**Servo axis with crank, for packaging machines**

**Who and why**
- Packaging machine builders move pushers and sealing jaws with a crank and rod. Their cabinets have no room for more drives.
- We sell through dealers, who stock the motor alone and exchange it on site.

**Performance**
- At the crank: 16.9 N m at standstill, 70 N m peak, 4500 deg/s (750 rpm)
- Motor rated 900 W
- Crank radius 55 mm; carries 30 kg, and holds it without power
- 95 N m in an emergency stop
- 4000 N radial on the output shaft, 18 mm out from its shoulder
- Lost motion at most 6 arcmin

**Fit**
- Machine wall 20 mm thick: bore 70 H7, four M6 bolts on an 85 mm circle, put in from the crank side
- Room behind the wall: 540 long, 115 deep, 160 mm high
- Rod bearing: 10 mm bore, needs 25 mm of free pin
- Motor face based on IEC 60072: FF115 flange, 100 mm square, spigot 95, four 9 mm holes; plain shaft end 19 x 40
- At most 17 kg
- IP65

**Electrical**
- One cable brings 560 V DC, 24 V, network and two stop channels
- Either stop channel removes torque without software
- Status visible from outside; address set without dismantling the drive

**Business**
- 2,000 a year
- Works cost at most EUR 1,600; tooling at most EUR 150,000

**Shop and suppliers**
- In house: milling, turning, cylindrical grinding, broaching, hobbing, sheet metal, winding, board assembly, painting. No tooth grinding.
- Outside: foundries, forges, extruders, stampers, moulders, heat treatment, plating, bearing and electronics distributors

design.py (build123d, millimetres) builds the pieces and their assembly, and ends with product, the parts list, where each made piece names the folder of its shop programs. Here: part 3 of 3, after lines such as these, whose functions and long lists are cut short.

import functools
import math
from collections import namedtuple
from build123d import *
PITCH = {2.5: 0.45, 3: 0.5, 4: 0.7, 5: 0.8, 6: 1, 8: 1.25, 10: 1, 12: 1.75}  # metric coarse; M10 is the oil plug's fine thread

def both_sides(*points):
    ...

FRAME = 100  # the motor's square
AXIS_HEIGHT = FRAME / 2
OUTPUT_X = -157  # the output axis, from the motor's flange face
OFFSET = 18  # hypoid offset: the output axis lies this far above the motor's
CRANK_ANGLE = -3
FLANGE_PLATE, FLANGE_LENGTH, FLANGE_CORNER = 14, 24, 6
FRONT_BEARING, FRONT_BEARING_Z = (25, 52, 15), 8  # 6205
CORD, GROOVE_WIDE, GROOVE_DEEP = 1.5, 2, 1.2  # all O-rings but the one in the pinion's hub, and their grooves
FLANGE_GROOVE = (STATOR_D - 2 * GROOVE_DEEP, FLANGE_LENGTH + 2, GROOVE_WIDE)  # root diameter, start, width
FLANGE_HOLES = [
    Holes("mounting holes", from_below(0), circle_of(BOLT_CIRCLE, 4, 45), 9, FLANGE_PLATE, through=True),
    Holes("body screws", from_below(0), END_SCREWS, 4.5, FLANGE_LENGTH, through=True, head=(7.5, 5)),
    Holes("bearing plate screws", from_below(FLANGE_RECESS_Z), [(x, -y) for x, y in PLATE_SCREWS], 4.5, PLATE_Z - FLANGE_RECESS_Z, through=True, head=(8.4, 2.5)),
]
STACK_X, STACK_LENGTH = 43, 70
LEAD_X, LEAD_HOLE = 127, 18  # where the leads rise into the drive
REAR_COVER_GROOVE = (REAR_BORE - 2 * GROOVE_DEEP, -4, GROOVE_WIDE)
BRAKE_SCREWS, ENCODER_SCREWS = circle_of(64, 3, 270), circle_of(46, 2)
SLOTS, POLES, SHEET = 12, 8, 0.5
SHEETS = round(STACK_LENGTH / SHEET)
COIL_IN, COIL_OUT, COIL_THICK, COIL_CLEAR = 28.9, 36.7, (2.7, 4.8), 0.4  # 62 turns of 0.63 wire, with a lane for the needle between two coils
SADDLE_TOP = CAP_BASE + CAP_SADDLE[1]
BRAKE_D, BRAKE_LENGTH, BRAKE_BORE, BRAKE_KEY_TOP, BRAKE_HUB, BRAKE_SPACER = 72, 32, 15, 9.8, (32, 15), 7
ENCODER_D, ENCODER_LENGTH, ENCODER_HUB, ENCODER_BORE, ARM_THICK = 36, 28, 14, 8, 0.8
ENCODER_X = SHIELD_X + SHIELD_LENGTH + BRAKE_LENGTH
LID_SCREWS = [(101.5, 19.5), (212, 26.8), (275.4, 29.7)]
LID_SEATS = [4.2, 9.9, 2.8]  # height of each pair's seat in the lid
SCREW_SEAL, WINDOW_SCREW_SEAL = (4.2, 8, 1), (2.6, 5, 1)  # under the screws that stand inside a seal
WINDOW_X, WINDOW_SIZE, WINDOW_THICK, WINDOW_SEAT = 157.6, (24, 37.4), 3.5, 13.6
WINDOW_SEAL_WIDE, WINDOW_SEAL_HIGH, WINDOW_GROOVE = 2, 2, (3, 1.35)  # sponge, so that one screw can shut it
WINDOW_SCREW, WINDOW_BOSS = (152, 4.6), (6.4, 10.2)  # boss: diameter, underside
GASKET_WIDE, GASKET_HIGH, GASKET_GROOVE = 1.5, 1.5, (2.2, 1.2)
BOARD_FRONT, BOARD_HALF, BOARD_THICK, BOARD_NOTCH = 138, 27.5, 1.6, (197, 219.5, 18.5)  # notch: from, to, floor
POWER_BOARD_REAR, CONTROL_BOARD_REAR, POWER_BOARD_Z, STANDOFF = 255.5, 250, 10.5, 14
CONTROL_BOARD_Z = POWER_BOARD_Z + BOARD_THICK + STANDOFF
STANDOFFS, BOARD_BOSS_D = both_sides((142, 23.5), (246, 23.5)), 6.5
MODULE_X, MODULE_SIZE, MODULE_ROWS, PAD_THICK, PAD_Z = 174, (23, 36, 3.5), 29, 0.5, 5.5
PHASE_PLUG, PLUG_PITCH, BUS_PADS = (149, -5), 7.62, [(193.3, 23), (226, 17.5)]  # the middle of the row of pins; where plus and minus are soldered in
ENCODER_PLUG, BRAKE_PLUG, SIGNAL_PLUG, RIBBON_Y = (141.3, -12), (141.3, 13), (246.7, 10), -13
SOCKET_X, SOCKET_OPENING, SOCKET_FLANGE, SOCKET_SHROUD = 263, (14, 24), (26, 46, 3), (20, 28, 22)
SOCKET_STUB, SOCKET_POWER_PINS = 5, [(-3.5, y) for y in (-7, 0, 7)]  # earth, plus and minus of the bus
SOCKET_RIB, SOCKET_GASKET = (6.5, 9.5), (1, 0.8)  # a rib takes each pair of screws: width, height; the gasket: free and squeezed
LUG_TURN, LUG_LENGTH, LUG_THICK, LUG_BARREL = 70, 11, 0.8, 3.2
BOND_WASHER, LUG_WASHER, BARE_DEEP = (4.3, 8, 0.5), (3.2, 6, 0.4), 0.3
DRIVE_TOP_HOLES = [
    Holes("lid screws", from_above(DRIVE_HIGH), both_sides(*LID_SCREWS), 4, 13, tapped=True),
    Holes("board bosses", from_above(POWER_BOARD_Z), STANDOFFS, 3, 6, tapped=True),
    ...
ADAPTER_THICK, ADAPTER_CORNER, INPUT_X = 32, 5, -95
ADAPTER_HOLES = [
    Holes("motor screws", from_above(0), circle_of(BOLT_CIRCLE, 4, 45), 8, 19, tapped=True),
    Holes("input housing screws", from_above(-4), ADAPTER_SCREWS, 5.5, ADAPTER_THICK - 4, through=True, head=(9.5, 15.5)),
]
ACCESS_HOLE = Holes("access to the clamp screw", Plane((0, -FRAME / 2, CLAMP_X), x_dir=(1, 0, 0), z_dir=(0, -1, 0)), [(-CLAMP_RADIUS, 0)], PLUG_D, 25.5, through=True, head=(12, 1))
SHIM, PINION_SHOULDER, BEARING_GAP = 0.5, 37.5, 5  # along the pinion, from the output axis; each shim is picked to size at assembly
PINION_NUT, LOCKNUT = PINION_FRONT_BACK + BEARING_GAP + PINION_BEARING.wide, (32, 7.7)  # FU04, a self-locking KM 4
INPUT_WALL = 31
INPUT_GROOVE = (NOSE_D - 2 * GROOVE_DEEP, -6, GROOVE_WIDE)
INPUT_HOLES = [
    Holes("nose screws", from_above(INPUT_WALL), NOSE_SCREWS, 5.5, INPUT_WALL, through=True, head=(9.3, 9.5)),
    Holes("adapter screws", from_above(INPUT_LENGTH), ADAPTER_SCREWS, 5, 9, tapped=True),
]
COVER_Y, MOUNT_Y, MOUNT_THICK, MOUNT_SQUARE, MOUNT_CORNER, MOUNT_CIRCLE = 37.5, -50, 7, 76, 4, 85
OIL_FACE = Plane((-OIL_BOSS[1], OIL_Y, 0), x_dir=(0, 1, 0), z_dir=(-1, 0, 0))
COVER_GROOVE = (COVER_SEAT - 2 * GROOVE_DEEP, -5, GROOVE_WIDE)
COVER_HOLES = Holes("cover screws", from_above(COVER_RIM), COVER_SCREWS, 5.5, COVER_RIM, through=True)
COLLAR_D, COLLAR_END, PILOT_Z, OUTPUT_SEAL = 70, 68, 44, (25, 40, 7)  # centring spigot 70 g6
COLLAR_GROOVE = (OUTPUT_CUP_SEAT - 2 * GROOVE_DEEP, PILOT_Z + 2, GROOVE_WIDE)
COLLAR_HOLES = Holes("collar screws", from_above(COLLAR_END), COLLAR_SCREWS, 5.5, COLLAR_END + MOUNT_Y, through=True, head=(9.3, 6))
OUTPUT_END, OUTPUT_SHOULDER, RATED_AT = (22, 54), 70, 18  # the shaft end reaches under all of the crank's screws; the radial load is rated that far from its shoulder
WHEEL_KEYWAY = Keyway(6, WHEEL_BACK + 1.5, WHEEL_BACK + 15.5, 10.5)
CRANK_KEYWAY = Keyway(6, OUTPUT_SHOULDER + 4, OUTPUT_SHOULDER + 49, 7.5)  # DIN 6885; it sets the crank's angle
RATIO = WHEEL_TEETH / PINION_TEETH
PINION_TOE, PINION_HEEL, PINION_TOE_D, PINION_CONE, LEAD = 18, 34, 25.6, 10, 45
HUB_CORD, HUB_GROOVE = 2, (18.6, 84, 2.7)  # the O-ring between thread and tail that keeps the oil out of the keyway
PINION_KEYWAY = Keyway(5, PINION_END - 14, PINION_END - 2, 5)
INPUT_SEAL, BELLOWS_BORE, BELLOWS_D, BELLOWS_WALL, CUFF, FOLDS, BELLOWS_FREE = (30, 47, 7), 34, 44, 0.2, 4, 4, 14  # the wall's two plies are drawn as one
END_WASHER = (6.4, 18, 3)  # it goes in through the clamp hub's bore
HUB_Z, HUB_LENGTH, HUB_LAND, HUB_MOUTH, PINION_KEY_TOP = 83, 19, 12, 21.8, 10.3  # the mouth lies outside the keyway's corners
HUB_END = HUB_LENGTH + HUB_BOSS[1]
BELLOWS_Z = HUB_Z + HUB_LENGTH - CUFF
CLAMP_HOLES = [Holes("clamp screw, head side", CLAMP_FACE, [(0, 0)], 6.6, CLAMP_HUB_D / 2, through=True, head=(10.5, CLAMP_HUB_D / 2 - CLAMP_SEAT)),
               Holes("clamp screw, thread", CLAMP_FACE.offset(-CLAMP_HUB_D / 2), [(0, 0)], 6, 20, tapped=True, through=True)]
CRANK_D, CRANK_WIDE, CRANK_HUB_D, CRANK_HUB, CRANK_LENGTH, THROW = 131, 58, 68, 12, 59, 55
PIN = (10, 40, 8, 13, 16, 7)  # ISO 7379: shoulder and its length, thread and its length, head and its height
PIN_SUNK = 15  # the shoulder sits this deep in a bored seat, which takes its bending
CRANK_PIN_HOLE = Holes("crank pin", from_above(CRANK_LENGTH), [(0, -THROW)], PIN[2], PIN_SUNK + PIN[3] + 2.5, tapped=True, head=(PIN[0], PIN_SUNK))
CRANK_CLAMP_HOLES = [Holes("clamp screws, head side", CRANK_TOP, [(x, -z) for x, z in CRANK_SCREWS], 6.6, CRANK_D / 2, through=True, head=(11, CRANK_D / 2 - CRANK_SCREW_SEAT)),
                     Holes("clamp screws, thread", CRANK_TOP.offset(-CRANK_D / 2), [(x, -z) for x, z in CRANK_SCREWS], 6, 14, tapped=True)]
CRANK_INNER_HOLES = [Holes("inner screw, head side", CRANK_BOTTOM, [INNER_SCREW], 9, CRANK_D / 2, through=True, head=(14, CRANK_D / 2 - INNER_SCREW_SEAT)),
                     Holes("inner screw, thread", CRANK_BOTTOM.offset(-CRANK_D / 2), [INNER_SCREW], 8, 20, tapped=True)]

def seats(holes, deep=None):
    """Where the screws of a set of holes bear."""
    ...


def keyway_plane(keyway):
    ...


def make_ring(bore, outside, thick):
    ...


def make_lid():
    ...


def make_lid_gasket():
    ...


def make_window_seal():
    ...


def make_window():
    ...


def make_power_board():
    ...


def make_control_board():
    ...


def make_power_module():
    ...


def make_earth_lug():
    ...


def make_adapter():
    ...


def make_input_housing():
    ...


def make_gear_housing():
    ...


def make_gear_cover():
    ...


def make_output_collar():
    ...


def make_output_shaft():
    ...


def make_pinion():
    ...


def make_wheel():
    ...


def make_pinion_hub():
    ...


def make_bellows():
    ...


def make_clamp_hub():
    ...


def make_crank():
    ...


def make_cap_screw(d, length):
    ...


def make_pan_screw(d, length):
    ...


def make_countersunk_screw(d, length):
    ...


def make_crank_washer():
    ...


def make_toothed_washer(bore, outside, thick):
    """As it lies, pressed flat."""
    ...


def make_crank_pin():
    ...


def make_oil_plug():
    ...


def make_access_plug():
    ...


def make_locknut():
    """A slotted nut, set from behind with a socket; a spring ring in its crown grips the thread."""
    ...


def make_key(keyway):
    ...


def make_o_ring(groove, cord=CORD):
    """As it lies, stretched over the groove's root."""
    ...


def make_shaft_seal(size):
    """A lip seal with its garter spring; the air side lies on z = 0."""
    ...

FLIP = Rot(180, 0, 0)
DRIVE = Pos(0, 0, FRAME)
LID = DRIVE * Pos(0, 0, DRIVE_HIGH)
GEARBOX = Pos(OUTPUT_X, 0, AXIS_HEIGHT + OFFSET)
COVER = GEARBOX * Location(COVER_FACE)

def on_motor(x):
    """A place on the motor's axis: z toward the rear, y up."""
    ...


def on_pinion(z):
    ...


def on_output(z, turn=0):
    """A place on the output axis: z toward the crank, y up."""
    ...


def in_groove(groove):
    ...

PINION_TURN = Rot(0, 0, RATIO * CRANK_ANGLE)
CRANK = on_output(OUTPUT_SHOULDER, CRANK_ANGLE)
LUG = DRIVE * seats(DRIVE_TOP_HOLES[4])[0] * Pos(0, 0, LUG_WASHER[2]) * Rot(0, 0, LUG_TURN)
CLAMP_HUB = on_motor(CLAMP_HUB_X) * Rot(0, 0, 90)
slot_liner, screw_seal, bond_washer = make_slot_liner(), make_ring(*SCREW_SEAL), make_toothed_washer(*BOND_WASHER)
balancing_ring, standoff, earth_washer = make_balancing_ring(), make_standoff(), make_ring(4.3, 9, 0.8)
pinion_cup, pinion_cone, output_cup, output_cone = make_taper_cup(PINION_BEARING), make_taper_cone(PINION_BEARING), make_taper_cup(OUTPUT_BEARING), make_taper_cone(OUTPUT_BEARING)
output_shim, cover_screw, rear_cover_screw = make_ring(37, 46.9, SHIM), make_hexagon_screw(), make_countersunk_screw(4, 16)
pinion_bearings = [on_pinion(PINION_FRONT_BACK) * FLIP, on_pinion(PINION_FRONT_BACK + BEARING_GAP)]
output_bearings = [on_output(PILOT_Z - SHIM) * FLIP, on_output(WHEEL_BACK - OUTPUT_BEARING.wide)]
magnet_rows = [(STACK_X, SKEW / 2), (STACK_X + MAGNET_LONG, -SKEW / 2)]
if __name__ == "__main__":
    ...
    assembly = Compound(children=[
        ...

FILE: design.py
        DRIVE * Pos(MODULE_X, 0, PAD_Z + PAD_THICK) * make_power_module(),  # Power module-1
        *[DRIVE * seat * make_cap_screw(3, 8) for seat in seats(DRIVE_TOP_HOLES[2], -PAD_THICK - MODULE_SIZE[2])],  # Screw M3x8
        DRIVE * Pos(0, 0, POWER_BOARD_Z) * make_power_board(),  # Power board-1
        *[DRIVE * Pos(x, y, POWER_BOARD_Z + BOARD_THICK) * standoff for x, y in STANDOFFS],  # Standoff
        LUG * Pos(0, 0, -LUG_WASHER[2]) * make_toothed_washer(*LUG_WASHER),  # Toothed washer M3-1
        LUG * make_earth_lug(),  # Earth lug-1
        LUG * Pos(0, 0, LUG_THICK) * make_pan_screw(3, 6),  # Earth screw-1
        DRIVE * Pos(0, 0, CONTROL_BOARD_Z) * make_control_board(),  # Control board-1
        *[DRIVE * Pos(x, y, CONTROL_BOARD_Z + BOARD_THICK) * make_pan_screw(3, 6) for x, y in STANDOFFS],  # Pan screw M3x6
        LID * Pos(0, 0, -GASKET_GROOVE[1]) * make_lid_gasket(),  # Lid gasket-1
        LID * make_lid(),  # Lid-1
        *[LID * Pos(x, y, seat) * screw_seal for at, seat in zip(LID_SCREWS[:2], LID_SEATS) for x, y in both_sides(at)],  # Screw seal
        *[LID * Pos(x, y, LID_SEATS[0] + SCREW_SEAL[2]) * make_cap_screw(4, 12) for x, y in both_sides(LID_SCREWS[0])],  # Lid screw M4x12
        *[LID * Pos(x, y, LID_SEATS[2]) * make_cap_screw(4, 12) for x, y in both_sides(LID_SCREWS[2])],  # Lid screw M4x12
        *[LID * Pos(x, y, LID_SEATS[1] + SCREW_SEAL[2]) * make_cap_screw(4, 20) for x, y in both_sides(LID_SCREWS[1])],  # Lid screw M4x20
        LID * Pos(0, 0, WINDOW_SEAT - WINDOW_GROOVE[1]) * make_window_seal(),  # Window seal-1
        LID * Pos(0, 0, WINDOW_SEAT) * make_window(),  # Window-1
        LID * Pos(*WINDOW_SCREW, WINDOW_SEAT + WINDOW_THICK) * make_ring(*WINDOW_SCREW_SEAL),  # Window screw seal-1
        LID * Pos(*WINDOW_SCREW, WINDOW_SEAT + WINDOW_THICK + WINDOW_SCREW_SEAL[2]) * make_pan_screw(2.5, 8),  # Window screw-1

        on_motor(0) * make_adapter(),  # Adapter-1
        *[on_motor(FLANGE_PLATE) * Pos(at) * make_cap_screw(8, 30) for at in FLANGE_HOLES[0].at],  # Motor screw
        *[on_motor(0) * seat * make_cap_screw(5, 20) for seat in seats(ADAPTER_HOLES[1])],  # Screw M5x20
        on_motor(0) * seats(ACCESS_HOLE)[0] * make_access_plug(),  # Access plug-1
        on_motor(INPUT_X) * make_input_housing(),  # Input housing-1
        on_motor(INPUT_X) * in_groove(INPUT_GROOVE) * make_o_ring(INPUT_GROOVE),  # Nose O-ring-1
        *[on_motor(INPUT_X) * seat * make_cap_screw(5, 30) for seat in seats(INPUT_HOLES[0])],  # Screw M5x30
        on_pinion(0) * PINION_TURN * make_pinion(),  # Pinion-1
        on_pinion(PINION_SHOULDER) * make_ring(20.05, 28, SHIM),  # Pinion shim-1
        *[place * pinion_cup for place in pinion_bearings],  # Pinion bearing cup
        *[place * pinion_cone for place in pinion_bearings],  # Pinion bearing cone
        on_pinion(PINION_NUT) * make_locknut(),  # Locknut-1
        on_motor(INPUT_X + INPUT_WALL - 0.8) * FLIP * make_shaft_seal(INPUT_SEAL),  # Input seal-1
        on_pinion(0) * PINION_TURN * Location(keyway_plane(PINION_KEYWAY)) * make_key(PINION_KEYWAY),  # Pinion key-1
        on_pinion(0) * in_groove(HUB_GROOVE) * make_o_ring(HUB_GROOVE, HUB_CORD),  # Hub O-ring-1
        on_pinion(HUB_Z) * PINION_TURN * make_pinion_hub(),  # Pinion hub-1
        on_pinion(HUB_Z + HUB_END) * make_ring(*END_WASHER),  # Hub washer-1
        on_pinion(HUB_Z + HUB_END + END_WASHER[2]) * make_cap_screw(6, 20),  # Hub screw-1
        on_pinion(BELLOWS_Z) * make_bellows(),  # Bellows-1
        CLAMP_HUB * make_clamp_hub(),  # Clamp hub-1
        CLAMP_HUB * seats(CLAMP_HOLES[0])[0] * make_cap_screw(6, 20),  # Clamp screw-1

        GEARBOX * make_gear_housing(),  # Gear housing-1
        GEARBOX * Location(OIL_FACE) * make_ring(10.2, 14, 1),  # Sealing ring-1
        GEARBOX * Location(OIL_FACE.offset(1)) * make_oil_plug(),  # Oil plug-1
        COVER * make_gear_cover(),  # Gear cover-1
        COVER * in_groove(COVER_GROOVE) * make_o_ring(COVER_GROOVE),  # Cover O-ring-1
        *[COVER * seat * cover_screw for seat in seats(COVER_HOLES)],  # Cover screw
        on_output(0) * make_output_collar(),  # Output collar-1
        on_output(0) * in_groove(COLLAR_GROOVE) * make_o_ring(COLLAR_GROOVE),  # Collar O-ring-1
        *[on_output(0) * seat * make_cap_screw(5, 20) for seat in seats(COLLAR_HOLES)],  # Screw M5x20
        on_output(COLLAR_END - 0.4) * FLIP * make_shaft_seal(OUTPUT_SEAL),  # Output seal-1
        *[place * Pos(0, 0, -SHIM) * output_shim for place in output_bearings],  # Output shim
        *[place * output_cup for place in output_bearings],  # Output bearing cup
        *[place * output_cone for place in output_bearings],  # Output bearing cone
        on_output(0, CRANK_ANGLE) * make_output_shaft(),  # Output shaft-1
        on_output(0, CRANK_ANGLE) * Location(keyway_plane(WHEEL_KEYWAY)) * make_key(WHEEL_KEYWAY),  # Short key-1
        on_output(0, CRANK_ANGLE) * make_wheel(),  # Wheel-1
        on_output(0, CRANK_ANGLE) * Location(keyway_plane(CRANK_KEYWAY)) * make_key(CRANK_KEYWAY),  # Crank key-1
        CRANK * make_crank(),  # Crank-1
        *[CRANK * seat * make_cap_screw(6, 70) for seat in seats(CRANK_CLAMP_HOLES[0])],  # Crank screw
        CRANK * seats(CRANK_INNER_HOLES[0])[0] * make_cap_screw(8, 70),  # Inner crank screw-1
        CRANK * Pos(0, 0, CRANK_LENGTH) * make_crank_washer(),  # Crank washer-1
        CRANK * Pos(0, 0, CRANK_LENGTH) * make_countersunk_screw(8, 20),  # Crank end screw-1
        CRANK * seats(CRANK_PIN_HOLE)[0] * make_crank_pin(),  # Crank pin-1
    ])


    def copies(name, count=1, first=1):
        return [f"{name}-{k}" for k in range(first, first + count)]

    def made(name, material, finish):
        return {name: {"folder": name.lower().replace(" ", "_"), "material": material, "finish": finish}}

    def bought(name, sold_as, material=None, finish=None, grams=None, **more):
        return {name: {"bought": sold_as, **{k: v for k, v in dict(material=material, finish=finish, grams=grams).items() if v}, **more}}

    def thread(male, d, start, end, at=(0, 0), pitch=None):
        return {"male": male, "d": d, "pitch": pitch or PITCH[d], "from": [*at, start], "to": [*at, end]}

    def put(names, way=None, travel=40, **more):
        return {"put": [names] if isinstance(names, str) else names, **({"from": list(way), "travel": travel} if way else {}), **more}

    def group(name, *steps):
        return {"group": name, "steps": list(steps)}

    def stacked(name, travel):
        return [put(copy, REAR, travel) for copy in copies(name, SHEETS)]

    def outward(degrees):
        return [0, math.cos(math.radians(degrees)), math.sin(math.radians(degrees))]

    FRONT, REAR, NEAR, FAR, ABOVE, BELOW = (-1, 0, 0), (1, 0, 0), (0, -1, 0), (0, 1, 0), (0, 0, 1), (0, 0, -1)
    KEY_SIDE = (-math.sin(math.radians(CRANK_ANGLE)), 0, math.cos(math.radians(CRANK_ANGLE)))
    BLACK, GREY, BLUE = "#131315 paint", "#8e9092 paint", "#14308f paint"
    FLOOR = FRAME  # of the drive housing's underside
    POWER_WIRES, RIBBON_LOW = FLOOR + POWER_BOARD_Z + BOARD_THICK + 4.5, FLOOR + POWER_BOARD_Z + BOARD_THICK + 1
    SIGNAL_WIRES, RIBBON_HIGH = FLOOR + CONTROL_BOARD_Z + BOARD_THICK + 2, FLOOR + CONTROL_BOARD_Z + BOARD_THICK + 1
    SOCKET_TOP, CHANNEL = FLOOR + SOCKET_STUB - SOCKET_GASKET[1], AXIS_HEIGHT + 39.5
    COIL_END = STACK_X + STACK_LENGTH + SADDLE_TOP + COIL_THICK[0]
    BUS_LANE, BUS_END = 17.3, FLOOR + POWER_BOARD_Z + BOARD_THICK

    def cable(d, colour, *points):
        return {"d": d, "finish": f"{colour} plastic", "through": [["frame", list(at), list(way)] for at, way in points]}

    def over_tooth(tooth, x, radius, forward=0):
        """A point behind the winding, that many teeth round from the top, and the way round from there."""
        angle = 90 + 360 * tooth / SLOTS
        return (x, radius * outward(angle)[1], AXIS_HEIGHT + radius * outward(angle)[2]), (forward, *outward(angle + 90)[1:])

    def link(first, last, side=-1):
        """The sleeved wire from one coil's end to the start of another, or to its end in the star point."""
        radius, lead = COIL_IN + 1 + 1.1 * (first % 3), 0.12
        between = [over_tooth(tooth, COIL_END + 4.2, radius) for tooth in range(first + 1, last) or [first + 0.6]]
        return cable(0.9, "#b87333", over_tooth(first + lead, COIL_END - 0.4, radius, 1), *between, over_tooth(last + side * lead, COIL_END - 0.4, radius, -1))

    def phase(colour, side):
        """From the coil beside the top, up through the lead opening, and in a loop to its pin of the motor plug."""
        x, y = LEAD_X - (2 if side else 3), 4.4 * side
        start = [(over_tooth(-side, COIL_END + 1.2, COIL_OUT - 2)[0], REAR), ((x + 3, 10.5 * side, AXIS_HEIGHT + 34.5), (0, -side, 0.7))] if side else [((COIL_END + 0.4, 0, AXIS_HEIGHT + 32), (1, 0, 0.5))]
        pin = PHASE_PLUG[1] + side * PLUG_PITCH
        return cable(1.6, colour, *start, ((x, y, FLOOR - 5), ABOVE), ((x, y, FLOOR + 3), ABOVE), ((LEAD_X - 10, (y + pin) / 2, FLOOR + 7.5), FRONT), ((LEAD_X - 16, pin, FLOOR + 12), ABOVE),
                     ((LEAD_X - 10, pin, POWER_WIRES), REAR), ((BOARD_FRONT + 2, pin, POWER_WIRES), REAR))

    def to_brake_plug(pin, *start):
        x, y = LEAD_X + 3.5, lane(pin)
        return cable(0.9, ("red", "black", "white", "white")[pin], *start, ((x, y, FLOOR - 4), ABOVE), ((x, y, FLOOR + 4), ABOVE), ((x, y + 6, FLOOR + 9 + pin / 2), (0, 1, 0.7)),
                     ((x - 1, y + 11, FLOOR + 19), ABOVE), ((BOARD_FRONT + 1.2, BRAKE_PLUG[1] + 1.25 * (1.5 - pin), SIGNAL_WIRES), REAR))

    def bus_lead(colour, pin, pad, high):
        """From the socket, along the power board beside the converter, and down into its pad."""
        return cable(1.8, colour, from_socket(*pin), ((SOCKET_X - 3, (pin[1] + BUS_LANE) / 2, high), FAR), ((POWER_BOARD_REAR - 4, BUS_LANE, high), FRONT), ((pad[0] + 8, BUS_LANE, high), FRONT),
                     ((*pad, BUS_END), BELOW))

    def lane(pin):
        return 4.2 - 1.1 * pin

    def from_socket(x, y):
        return (SOCKET_X + x, y, SOCKET_TOP), ABOVE

    BRAKE = "spring-applied holding brake, 24 V 12 W, 8 N m, 72 x 32, bore 15"
    ENCODER = "SinCos absolute motor encoder, single-turn, 128 periods, RS-485, 7 to 12 V 60 mA, 36 x 28, bore 8"
    PINION_BEARINGS, OUTPUT_BEARINGS = "taper roller bearing 30204, 20 x 47 x 15.25", "taper roller bearing 32005, 25 x 47 x 15"
    SMALL_KEY = "parallel key DIN6885 A 5 x 5 x 12, steel C45"

    product = {
        "name": "Servo axis with integrated drive, hypoid gearbox and crank",
        "yearly": 2000,
        "pieces": {
            **made("Motor body", "aluminium 6063-T6", BLACK), **made("Motor flange", "aluminium A356", BLACK), **made("Rear cover", "aluminium A380", BLACK),
            **made("Rear shield", "aluminium 6061-T6", "aluminium"), **made("Bearing plate", "mild steel S235", "zinc steel"),
            **made("Stator lamination", "electrical steel M400-50A", "steel"), **made("Rotor lamination", "electrical steel M400-50A", "steel"),
            **made("Tooth cap", "PBT-GF30 V0", "#d9cfae plastic"), **made("Motor shaft", "steel C45", "steel"), **made("Balancing ring", "aluminium 6061-T6", "aluminium"),
            **made("Drive housing", "aluminium A380", GREY), **made("Lid", "aluminium A380", GREY), **made("Window", "PC", "clear"),
            **made("Window seal", "foam", "#79ad6a plastic"),  # closed-cell silicone sponge
            **made("Lid gasket", "rubber NBR", "black rubber"), **made("Base gasket", "silicone", "black rubber"),
            **made("Power board", "FR4", "green plastic"), **made("Control board", "FR4", "black plastic"),
            **made("Adapter", "aluminium 6061-T6", "aluminium"), **made("Input housing", "aluminium 6061-T6", BLUE), **made("Gear housing", "aluminium A356", BLUE),
            **made("Gear cover", "aluminium 6061-T6", BLUE), **made("Output collar", "steel C45", "zinc steel"), **made("Output shaft", "alloy steel 42CrMo4", "steel"),
            **made("Pinion", "case-hardening steel 16MnCr5", "steel"), **made("Wheel", "case-hardening steel 16MnCr5", "steel"),
            **made("Pinion hub", "case-hardening steel 16MnCr5", "steel"), **made("Clamp hub", "case-hardening steel 16MnCr5", "steel"), **made("Crank", "steel C45", "nickel"),

            **bought("Coil", "enamelled copper wire 0.63, class H, 62 turns", "copper", "copper", 32),
            **bought("Slot liner", "slot liner, aramid paper 0.25, class H, creased, 76 long", "aramid paper", "#e6dcb8 plastic", 0.75, flexible=True),
            **bought("Thermistor", "PTC winding thermistor, 150 C, DIN 44081, double-insulated", "ceramic", "black plastic", 0.1),
            **bought("Magnet", "NdFeB N42UH loaf magnet 17 x 3.2 x 35, nickel-plated", "NdFeB", "nickel", 12),
            **bought("Rotor band", "glass-fibre banding sleeve 50.4 x 0.2 x 70, class H", "glass-fibre epoxy", "#c9b66a plastic", 4),
            **bought("Front bearing outer ring", "BEARING 6205"), **bought("Front bearing inner ring", "BEARING 6205"),
            **bought("Rear bearing outer ring", "BEARING 6203"), **bought("Rear bearing inner ring", "BEARING 6203"),
            **bought("Circlip", "shaft circlip DIN 471 25 x 1.2, groove 23.9 x 1.3", "spring steel", "blackened steel", 1.8, flexible=True),
            **bought("Brake circlip", "shaft circlip DIN 471 15 x 1, groove 14.3 x 1.1", "spring steel", "blackened steel", 0.7, flexible=True),
            **bought("Wave spring", "wave spring washer for bearing 6203, 39.6 x 33.2 x 0.5, 3.3 free, 70 N at 1.9", "spring steel", "steel", 1.4, flexible=True),
            **bought("Brake body", BRAKE, "steel", "zinc steel", 470, threads=[thread(False, 3, 0, 6.5, at) for at in ENCODER_SCREWS]),
            **bought("Brake armature", BRAKE, "steel", "steel", 105), **bought("Brake disc", BRAKE, "steel", "blackened steel", 95),
            **bought("Encoder case", ENCODER, "aluminium", "aluminium", 55), **bought("Encoder hub", ENCODER, "steel", "steel", 15),
            **bought("Short key", "parallel key DIN6885 A 6 x 6 x 14, steel C45", "steel C45", "steel", 3.6),
            **bought("Pinion key", SMALL_KEY, "steel C45", "steel", 2.1), **bought("Brake key", SMALL_KEY, "steel C45", "steel", 2.1),
            **bought("Crank key", "parallel key DIN6885 A 6 x 6 x 45, steel C45", "steel C45", "steel", 12.4),
            **{name: {"bought": f"ORING {math.floor(groove[0])}x{cord}", "material": "rubber FKM"}
               for name, groove, cord in (("Flange O-ring", FLANGE_GROOVE, CORD), ("Rear O-ring", REAR_COVER_GROOVE, CORD), ("Nose O-ring", INPUT_GROOVE, CORD),
                                          ("Cover O-ring", COVER_GROOVE, CORD), ("Collar O-ring", COLLAR_GROOVE, CORD), ("Hub O-ring", HUB_GROOVE, HUB_CORD))},
            **{f"Screw {size}": {"bought": f"ISO4762 {size}"} for size in ("M3x8", "M3x10", "M4x10", "M4x16", "M4x25", "M4x30", "M4x40", "M5x20", "M5x30")},
            **{f"Lid screw {size}": {"bought": f"ISO4762 {size}", "finish": "stainless steel"} for size in ("M4x12", "M4x20")},
            **bought("Motor screw", "ISO4762 M8x30", finish="stainless steel"), **bought("Cover screw", "ISO4017 M5x16", finish="zinc steel"),
            # Screws that turn, and the crank pin, take threadlocker. Hub, clamp and inner crank screw are 12.9, the crank's outer two A4-80.
            **bought("Hub screw", "ISO4762 M6x20"), **bought("Clamp screw", "ISO4762 M6x20"), **bought("Crank screw", "ISO4762 M6x70", finish="stainless steel"),
            **bought("Inner crank screw", "ISO4762 M8x70"), **bought("Crank end screw", "ISO10642 M8x20"),
            **bought("Crank washer", "countersunk shaft end washer 26 x 4 for M8, hardened steel", "steel", "blackened steel", 11.5),
            **bought("Toothed washer M4", "serrated lock washer DIN 6798 A 4.3 x 8 x 0.5", "spring steel", "zinc steel", 0.13),
            **bought("Toothed washer M3", "serrated lock washer DIN 6798 A 3.2 x 6 x 0.4", "spring steel", "zinc steel", 0.06),
            **bought("Countersunk screw", "ISO10642 M4x16", finish="blackened steel"), **bought("Pan screw M3x6", "ISO7045 M3x6"),
            **bought("Window screw", "ISO7045 M2.5x8", finish="stainless steel"),
            **bought("Screw seal", "flat sealing ring DIN 7603 4 x 8 x 1, aluminium, for M4", "aluminium", "aluminium", 0.1),
            **bought("Window screw seal", "flat sealing ring 2.6 x 5 x 1, polyamide, for M2.5", "PA6", "black plastic", 0.02),
            **bought("Earth stud", "ROD M4x20", finish="zinc steel"), **bought("Earth washer", "ISO7089 M4", finish="zinc steel"),
            **bought("Thin nut", "ISO4035 M4", finish="zinc steel"), **bought("Earth nut", "ISO4032 M4", finish="zinc steel"),
            **bought("Spring washer", "spring lock washer M4, DIN 127 B, 4.1 x 7.6 x 0.9", "spring steel", "zinc steel", 0.19),
            **bought("Rating plate", "self-adhesive polyester label 76 x 50", "PET", "#c4c8c4 plastic", 0.8),
            **bought("Earth label", "self-adhesive polyester label, round, 12.5", "PET", "white plastic", 0.03),
            **bought("Hybrid socket", "hybrid panel socket IP65, 3 x 800 V 20 A and 8 x 50 V 4 A, with locking lever", "zinc", "#2a2a2c paint", 48),
            **bought("Earth lug", "bare ring terminal 1 mm2, M3, DIN 46234", "copper", "zinc steel", 0.5), **bought("Earth screw", "ISO7045 M3x6"),
            **bought("Socket gasket", "flange gasket for the hybrid socket, 46 x 26 x 1, NBR", "rubber NBR", "black rubber", 1),
            **bought("Thermal pad", "silicone thermal pad 38 x 25 x 0.5, 3 W/m K, 4 kV", "silicone", "#b9a3a8 plastic", 1.3),
            **bought("Power module", "three-phase intelligent power module, 1200 V 20 A, with gate drivers, DIP 36 x 23", "epoxy", "black plastic", 7),  # its pins pass through the board, and are drawn up to it
            **bought("Standoff", "male-female hexagon standoff M3 x 14 + 6, 5.5 across flats, brass", "brass", "brass", 3.1, threads=[thread(True, 3, -0.75, -6), thread(False, 3, STANDOFF, STANDOFF - 6)]),
            **bought("Access plug", "ribbed closing plug for an 8 hole, NBR", "rubber NBR", "black rubber", 0.4),
            **bought("Lead bush", "flanged cable grommet for an 18 hole, 15 bore, 11.5 long, silicone", "silicone", "black rubber", 1.4),
            **bought("Pinion bearing cup", PINION_BEARINGS, "steel", "steel", 40), **bought("Pinion bearing cone", PINION_BEARINGS, "steel", "steel", 80),
            **bought("Output bearing cup", OUTPUT_BEARINGS, "steel", "steel", 36), **bought("Output bearing cone", OUTPUT_BEARINGS, "steel", "steel", 74),
            **bought("Pinion shim", "shim ring 20 x 28 x 0.5, steel, DIN 988", "steel", "steel", 1.2), **bought("Output shim", "shim ring 37 x 47 x 0.5, steel, DIN 988", "steel", "steel", 2.6),

            **bought("Locknut", "all-metal prevailing-torque bearing locknut FU04, M20x1, 32 x 7.7", "steel", "steel", 23, threads=[thread(False, 20, 0, LOCKNUT[1], pitch=1)]),
            **bought("Input seal", "rotary shaft seal 30 x 47 x 7, type A, FKM", "rubber FKM", "black rubber", 15.8),
            **bought("Output seal", "rotary shaft seal 25 x 40 x 7, type A, FKM", "rubber FKM", "black rubber", 11.8),
            **bought("Hub washer", "shaft end washer 6.4 x 18 x 3, hardened steel", "steel", "blackened steel", 5.2),
            **bought("Bellows", "stainless steel coupling bellows 34 x 44 x 21, two plies of 0.1, 30 N m", "stainless steel 316", "stainless steel", 11),
            **bought("Sealing ring", "flat sealing ring DIN 7603 10 x 14 x 1, copper, for M10", "copper", "copper", 0.64),
            **bought("Oil plug", "screw plug DIN908 M10x1, steel, hexagon socket 5", "steel", "zinc steel", 7.3, threads=[thread(True, 10, -1.5, -8)]),
            **bought("Crank pin", "shoulder screw 10 x 40, M8, ISO 7379, 12.9", "alloy steel 12.9", "blackened steel", 38.9, threads=[thread(True, 8, -2.8, -13)]),
        },
        "bodies": {
            "frame": ["Motor body-1"],
            "rotor": ["Motor shaft-1", *copies("Rotor lamination", SHEETS), *copies("Magnet", 2 * POLES), "Rotor band-1", *copies("Balancing ring", 2), "Front bearing inner ring-1",
                      "Rear bearing inner ring-1", "Circlip-1", "Brake key-1", "Brake disc-1", "Brake circlip-1", "Encoder hub-1", "Screw M3x10-1", "Clamp hub-1", "Clamp screw-1", "Bellows-1",
                      "Pinion hub-1", "Hub O-ring-1", "Pinion key-1", "Hub washer-1", "Hub screw-1", "Locknut-1", *copies("Pinion bearing cone", 2), "Pinion shim-1", "Pinion-1"],
            "output": ["Output shaft-1", "Wheel-1", "Short key-1", *copies("Output bearing cone", 2), "Crank key-1", "Crank-1", *copies("Crank screw", 2), "Inner crank screw-1",
                       "Crank washer-1", "Crank end screw-1", "Crank pin-1"],
        },
        "joins": [
            *[[f"{name}-{k}", f"{name}-{k + 1}", "glue"] for name in ("Stator lamination", "Rotor lamination") for k in range(1, SHEETS)],  # bonding varnish
            *[[copy, "Motor body-1", "press"] for copy in copies("Stator lamination", SHEETS)],
            *[[copy, "Motor shaft-1", "press"] for copy in copies("Rotor lamination", SHEETS)],  # each half goes on warm, as a bonded pack
            *[[copy, f"Stator lamination-{SHEETS // 2}", "glue"] for copy in copies("Slot liner", SLOTS)],  # the winding's resin, here and in the next two lines
            ["Tooth cap-1", "Stator lamination-1", "glue"], ["Tooth cap-2", f"Stator lamination-{SHEETS}", "glue"],
            *[[copy, "Tooth cap-1", "glue"] for copy in copies("Coil", SLOTS)], ["Thermistor-1", "Coil-3", "glue"],
            *[[f"Magnet-{k + 1}", f"Rotor lamination-{SHEETS // 4 + k // POLES * SHEETS // 2}", "glue"] for k in range(2 * POLES)], ["Rotor band-1", "Magnet-1", "glue"],
            *[[copy, "Motor shaft-1", "press"] for copy in (*copies("Balancing ring", 2), "Front bearing inner ring-1", "Rear bearing inner ring-1")],
            ["Rating plate-1", "Motor body-1", "glue"], ["Earth label-1", "Motor flange-1", "glue"], ["Power module-1", "Power board-1", "solder"],
            ["Lead bush-1", "Motor body-1", "press"], ["Clamp hub-1", "Motor shaft-1", "clamp"], ["Pinion hub-1", "Pinion-1", "press"],
            ["Bellows-1", "Clamp hub-1", "weld"], ["Bellows-1", "Pinion hub-1", "weld"],  # by laser, once round each cuff
            *[[copy, "Pinion-1", "press"] for copy in copies("Pinion bearing cone", 2)],
            *[[copy, "Input housing-1", "press"] for copy in (*copies("Pinion bearing cup", 2), "Input seal-1")], ["Access plug-1", "Adapter-1", "press"],
            *[[copy, "Output shaft-1", "press"] for copy in ("Wheel-1", *copies("Output bearing cone", 2))], ["Output seal-1", "Output collar-1", "press"],
            ["Output bearing cup-1", "Gear housing-1", "press"], ["Output bearing cup-2", "Gear cover-1", "press"], ["Crank-1", "Output shaft-1", "clamp"],
            # Left out: the oil, 0.1 litre of polyglycol, and the liquid sealant on both faces of the adapter
        ],
        "joints": [
            {"name": "output", "type": "hinge", "on": "frame", "moves": "output", "at": [OUTPUT_X, 0, AXIS_HEIGHT + OFFSET], "axis": NEAR},
            {"name": "rotor", "type": "hinge", "on": "frame", "moves": "rotor", "at": [FRONT_BEARING_Z, 0, AXIS_HEIGHT], "axis": REAR},
        ],
        "couples": [{"follows": "rotor", "drive": "output", "ratio": RATIO, "between": ["Pinion-1", "Wheel-1"]}],
        # 4.4 N m at standstill and 18.3 peak, through 4:1 at 96 %. At 3000 rpm the motor gives 2.9 N m for good, which is 11.1 here
        "drives": [{"joint": "output", "by": ["Coil-1", "Magnet-1"], "rated": 16.9, "peak": 70, "speed": 4500, "brake": True}],
        #   It is a slow rating: above 230 rpm at the crank, the swinging mass must fall with the square of the speed to keep within the bearings' load.
        #   Until a lighter load is entered, the controller holds the crank to 150 rpm
        "tools": [{"on": "Crank pin-1", "at": list((CRANK * Pos(0, -THROW, CRANK_LENGTH + (PIN[1] - PIN_SUNK) / 2)).position), "payload_kg": 30}],
        # Rails. The cabinet's supply holds the bus's main capacitors, and feeds the hybrid socket with 250 to 700 V DC (fused 10 A on the power board), earth and 24 V 1 A (fused 2 A).
        #   Control board: 24 V to 8 V 0.3 A for the encoder, and to 3.3 V 0.2 A for the logic.
        #   Power board: 7 uF of film, a ceramic at the module and a clamp on the bus. Stop channel A feeds a converter with reinforced insulation, which gives 15 V for the gates;
        #   The controller folds the current back when the module's thermistor reads 85 C.
        # Motor: 2.9 A, 12 A peak, from the power module (1200 V 20 A) by three 0.75 mm2 leads and a 1000 V 20 A plug; four coils a phase in series, in star.
        # Brake: 24 V 0.5 A from the control board, with a 33 V clamp for a quick drop; it grips without current. Thermistor: to the same plug and an analogue input.
        # Encoder: 8 V and RS-485 by one cable of four cores, sine and cosine by another. It reads one turn of the motor, a quarter of the crank's, so the machine homes the crank at each start.
        # Network, 24 V and the two stop channels: eight cores from the socket to the control board; here it is a pair of RS-422 lines
        # Stop: the machine's stop button breaks two 24 V channels. A is the gates' only supply, B lights the module's enable, and each holds a switch in the brake's line,
        #   so either one takes the torque away and drops the brake with no help from the processor, which only reads both.
        # The bus leads are double-insulated and soldered in. The others are laced to the winding, threaded through the bush and clicked into their plugs, which aren't drawn;
        #   the ribbon is drawn as one core
        "cables": [
            phase("brown", -1), phase("black", 0), phase("grey", 1),
            *[link(tooth, tooth + 3) for tooth in range(-1, SLOTS - 4)], *[link(tooth, tooth + 1, 1) for tooth in (SLOTS - 4, SLOTS - 3)],
            *[to_brake_plug(pin, ((ENCODER_X - 10, lane(pin), AXIS_HEIGHT + BRAKE_D / 2 - 0.3), (-1, 0, 0.7)), ((ENCODER_X - 20, lane(pin), CHANNEL), FRONT), ((LEAD_X + 11, lane(pin), CHANNEL), FRONT))
              for pin in (0, 1)],
            *[to_brake_plug(pin, (over_tooth(2, COIL_END + 2.9, radius + 2)[0], REAR), (over_tooth(1, LEAD_X + 3.5, radius)[0], outward(30)), (over_tooth(0.2, LEAD_X + 3.5, radius + 2)[0], outward(25)))
              for pin, radius in ((2, 31.2), (3, 32.4))],
            *[cable(2, "grey", ((ENCODER_X + ENCODER_LENGTH - 7, y - 2, AXIS_HEIGHT + ENCODER_D / 2 + 1.5), ABOVE), ((ENCODER_X + 3, y - 2, CHANNEL), FRONT), ((LEAD_X + 11, y - 2, CHANNEL), FRONT),
                    ((LEAD_X + 2, y - 2, FLOOR - 1.5), ABOVE), ((LEAD_X + 2, y - 2, FLOOR + 2), ABOVE), ((LEAD_X + 2, -11, FLOOR + 8.5 + y), NEAR), ((LEAD_X + 2, y - 20, FLOOR + 18), ABOVE),
                    ((BOARD_FRONT + 1.2, ENCODER_PLUG[1] + 2 * y, SIGNAL_WIRES), REAR)) for y in (-1.1, 1.1)],
            bus_lead("red", SOCKET_POWER_PINS[1], BUS_PADS[0], POWER_WIRES + 5), bus_lead("black", SOCKET_POWER_PINS[2], BUS_PADS[1], POWER_WIRES + 1.5),
            cable(1.8, "#9bbf2a", from_socket(*SOCKET_POWER_PINS[0]), ((SOCKET_X + 0.5, -3.5, FLOOR + 21), (1, 0.8, 0)), ((SOCKET_X + 6, -1.5, FLOOR + 16), BELOW),
                  ((LUG * Pos(LUG_LENGTH, 0, LUG_BARREL / 2)).position, (-outward(LUG_TURN)[1], -outward(LUG_TURN)[2], 0))),
            cable(3.4, "grey", from_socket(3.5, 3.5), ((SOCKET_X + 3.5, 3.5, FLOOR + 18), ABOVE), ((CONTROL_BOARD_REAR + 6, SIGNAL_PLUG[1] - 1, SIGNAL_WIRES), (-1, 0.25, 0)), ((SIGNAL_PLUG[0] + 2.1, SIGNAL_PLUG[1], SIGNAL_WIRES), FRONT)),
            cable(0.3, "white", ((POWER_BOARD_REAR - 1, RIBBON_Y, RIBBON_LOW), REAR), ((POWER_BOARD_REAR + 6, RIBBON_Y, (RIBBON_LOW + RIBBON_HIGH) / 2), ABOVE),
                  ((POWER_BOARD_REAR - 1, RIBBON_Y, RIBBON_HIGH), FRONT), ((CONTROL_BOARD_REAR - 1, RIBBON_Y, RIBBON_HIGH), FRONT)),
        ],
        # Taper bearings come apart: each cup is pressed into its warmed seat before the cone meets it, so no press bears on the rollers
        "order": [
            put("Motor body-1"),
            group("stator", put("Stator lamination-1"), *stacked("Stator lamination", 5)[1:], put(copies("Slot liner", SLOTS), REAR, 80),
                  put("Tooth cap-1", FRONT, 10), put("Tooth cap-2", REAR, 10), put(copies("Coil", SLOTS), in_place="wound"), put("Thermistor-1", REAR, 10)),
            put("@stator", FRONT, 110),
            group("rotor", put("Motor shaft-1"), put("Balancing ring-1", REAR, 180), *stacked("Rotor lamination", 175), put("Balancing ring-2", REAR, 105),
                  *[put(f"Magnet-{POLES * row + k + 1}", outward(90 + skew + 360 * k / POLES), 10) for row, (_, skew) in enumerate(magnet_rows) for k in range(POLES)], put("Rotor band-1", REAR, 175),
                  put(["Rear bearing outer ring-1", "Rear bearing inner ring-1"], REAR, 70), put("Brake key-1", ABOVE, 10),
                  put("Bearing plate-1", FRONT, 70), put(["Front bearing outer ring-1", "Front bearing inner ring-1"], FRONT, 70), put("Circlip-1", FRONT, 55),
                  group("flange", put("Motor flange-1"), put("Flange O-ring-1", REAR, 10)), put("@flange", FRONT, 75), put(copies("Screw seal", 3), FRONT), put(copies("Screw M4x25", 3), FRONT)),
            put("@rotor", FRONT, 200), put(copies("Screw M4x30", 4), FRONT),
            group("shield", put("Rear shield-1"), put("Wave spring-1", FRONT, 20)), put("@shield", REAR, 100), put(copies("Screw M4x16", 4), REAR, 100),
            put(["Brake body-1", "Brake armature-1", "Brake disc-1"], REAR, 80), put(copies("Screw M4x40", 3), REAR, 85),  # the brake is turned until its hub finds the key
            put("Brake circlip-1", REAR, 40), put(["Encoder case-1", "Encoder hub-1"], REAR, 45), put("Screw M3x10-1", REAR), put(copies("Pan screw M3x6", 2), REAR, 50),
            group("rear cover", put("Rear cover-1"), put("Rear O-ring-1", FRONT, 10)), put("@rear cover", REAR, 15), put(copies("Countersunk screw", 4), REAR, 25),
            *[put(copy, ABOVE, 25) for copy in ("Earth stud-1", "Earth washer-1", "Thin nut-1", "Earth washer-2", "Spring washer-1", "Earth nut-1", "Earth label-1")], put("Rating plate-1", FAR, 10),

            group("drive", put("Drive housing-1"), put("Base gasket-1", BELOW, 10), put("Socket gasket-1", BELOW, 10), put("Hybrid socket-1", BELOW, 15), put(copies("Screw M3x8", 4), BELOW, 35),
                  put("Toothed washer M3-1", ABOVE), put("Earth lug-1", ABOVE), put("Earth screw-1", ABOVE), put("Thermal pad-1", ABOVE),
                  group("power stage", put("Power board-1"), put("Power module-1", BELOW, 10)), put("@power stage", ABOVE), put(copies("Screw M3x8", 2, 5), ABOVE),
                  put(copies("Standoff", 4), ABOVE), put("Control board-1", ABOVE), put(copies("Pan screw M3x6", 4, 3), ABOVE)),
            put("@drive", ABOVE, 30), put(copies("Toothed washer M4", 4), ABOVE), put(copies("Screw M4x10", 4), ABOVE), put("Lead bush-1", ABOVE),
            put("Lid gasket-1", ABOVE), put("Lid-1", ABOVE), put(copies("Screw seal", 4, 4), ABOVE), put([*copies("Lid screw M4x12", 4), *copies("Lid screw M4x20", 2)], ABOVE),
            *[put(copy, ABOVE, 15) for copy in ("Window seal-1", "Window-1", "Window screw seal-1", "Window screw-1")],

            group("gearbox", put("Gear housing-1"),
                  group("input", put("Input housing-1"), put("Nose O-ring-1", FRONT, 25), put("Pinion bearing cup-1", FRONT, 25), put("Pinion bearing cup-2", REAR, 70),
                        group("pinion", put("Pinion-1"), put("Pinion shim-1", REAR, 70), put("Pinion bearing cone-1", REAR, 70)), put("@pinion", FRONT, 70), put("Pinion bearing cone-2", REAR, 70),
                        put("Locknut-1", REAR, 55), put("Input seal-1", REAR, 50), put("Hub O-ring-1", REAR, 50), put("Pinion key-1", path=[[3.2 * v for v in outward(90 + RATIO * CRANK_ANGLE)], [45, 0, 0]]),
                        group("coupling", put("Pinion hub-1"), put("Bellows-1", REAR, 10), put("Clamp hub-1", REAR, 10), put("Clamp screw-1", BELOW)), put("@coupling", REAR, 50),
                        put("Hub washer-1", REAR, 50), put("Hub screw-1", REAR, 60)),
                  group("collar", put("Output collar-1"), put("Collar O-ring-1", FAR, 10), put("Output seal-1", NEAR, 12)), put("@collar", NEAR, 12), put(copies("Screw M5x20", 6, 7), NEAR, 30),
                  put("Output shim-1", FAR, 90), put("Output bearing cup-1", FAR, 90),
                  group("output shaft", put("Output shaft-1"), put("Short key-1", KEY_SIDE, 10), put("Wheel-1", FAR),
                        put("Output bearing cone-1", NEAR, 100), put("Output bearing cone-2", FAR, 20)), put("@output shaft", FAR, 170),
                  group("gear cover", put("Gear cover-1"), put("Output shim-2", NEAR, 20), put("Output bearing cup-2", NEAR, 20), put("Cover O-ring-1", NEAR, 10)), put("@gear cover", FAR, 20), put(copies("Cover screw", 10), FAR, 25),
                  put("@input", REAR, 55, lead=-LEAD, at=[INPUT_X, 0, AXIS_HEIGHT]), put(copies("Screw M5x30", 6), REAR, 80),  # the pinion is turned into mesh
                  put("Sealing ring-1", FRONT, 10), put("Oil plug-1", FRONT, 15), put("Adapter-1", REAR, 30), put(copies("Screw M5x20", 6), REAR, 45)),
            put("@gearbox", FRONT, 50), put(copies("Motor screw", 4), REAR), put("Access plug-1", BELOW, 12),
            put("Crank key-1", KEY_SIDE, 10), put("Crank-1", NEAR, 62), put("Crank washer-1", NEAR, 10), put("Crank end screw-1", NEAR, 25),
            put("Inner crank screw-1", [-v for v in KEY_SIDE], 90), put(copies("Crank screw", 2), KEY_SIDE, 80), put("Crank pin-1", NEAR, 35),
        ],
        "show": [{"move": {"output": 90}, "seconds": 0.8}, {"move": {"output": 180}, "seconds": 0.8}, {"move": {"output": -45}, "seconds": 1.2}, {"move": {"output": 720}, "seconds": 3.2, "steady": True}],
        "stands": False, "mounted": ["Gear housing-1"], "part_of": "packaging machine",
        "spec": {"grams": 14600,  # an estimate: motor with drive 7 kg, gearbox 4.8, crank 2.8
                 "volts": 560, "watts": 900, "ip": 65, "mates": [["Gear housing-1", f"PCD {MOUNT_CIRCLE}"]],
                 "loads": [{"joint": "output", "newton_metres": 95},  # in an emergency stop
                           {"on": "Output shaft-1", "newtons": 4000, "way": BELOW, "at": list(on_output(OUTPUT_SHOULDER + RATED_AT).position)}]},
    }
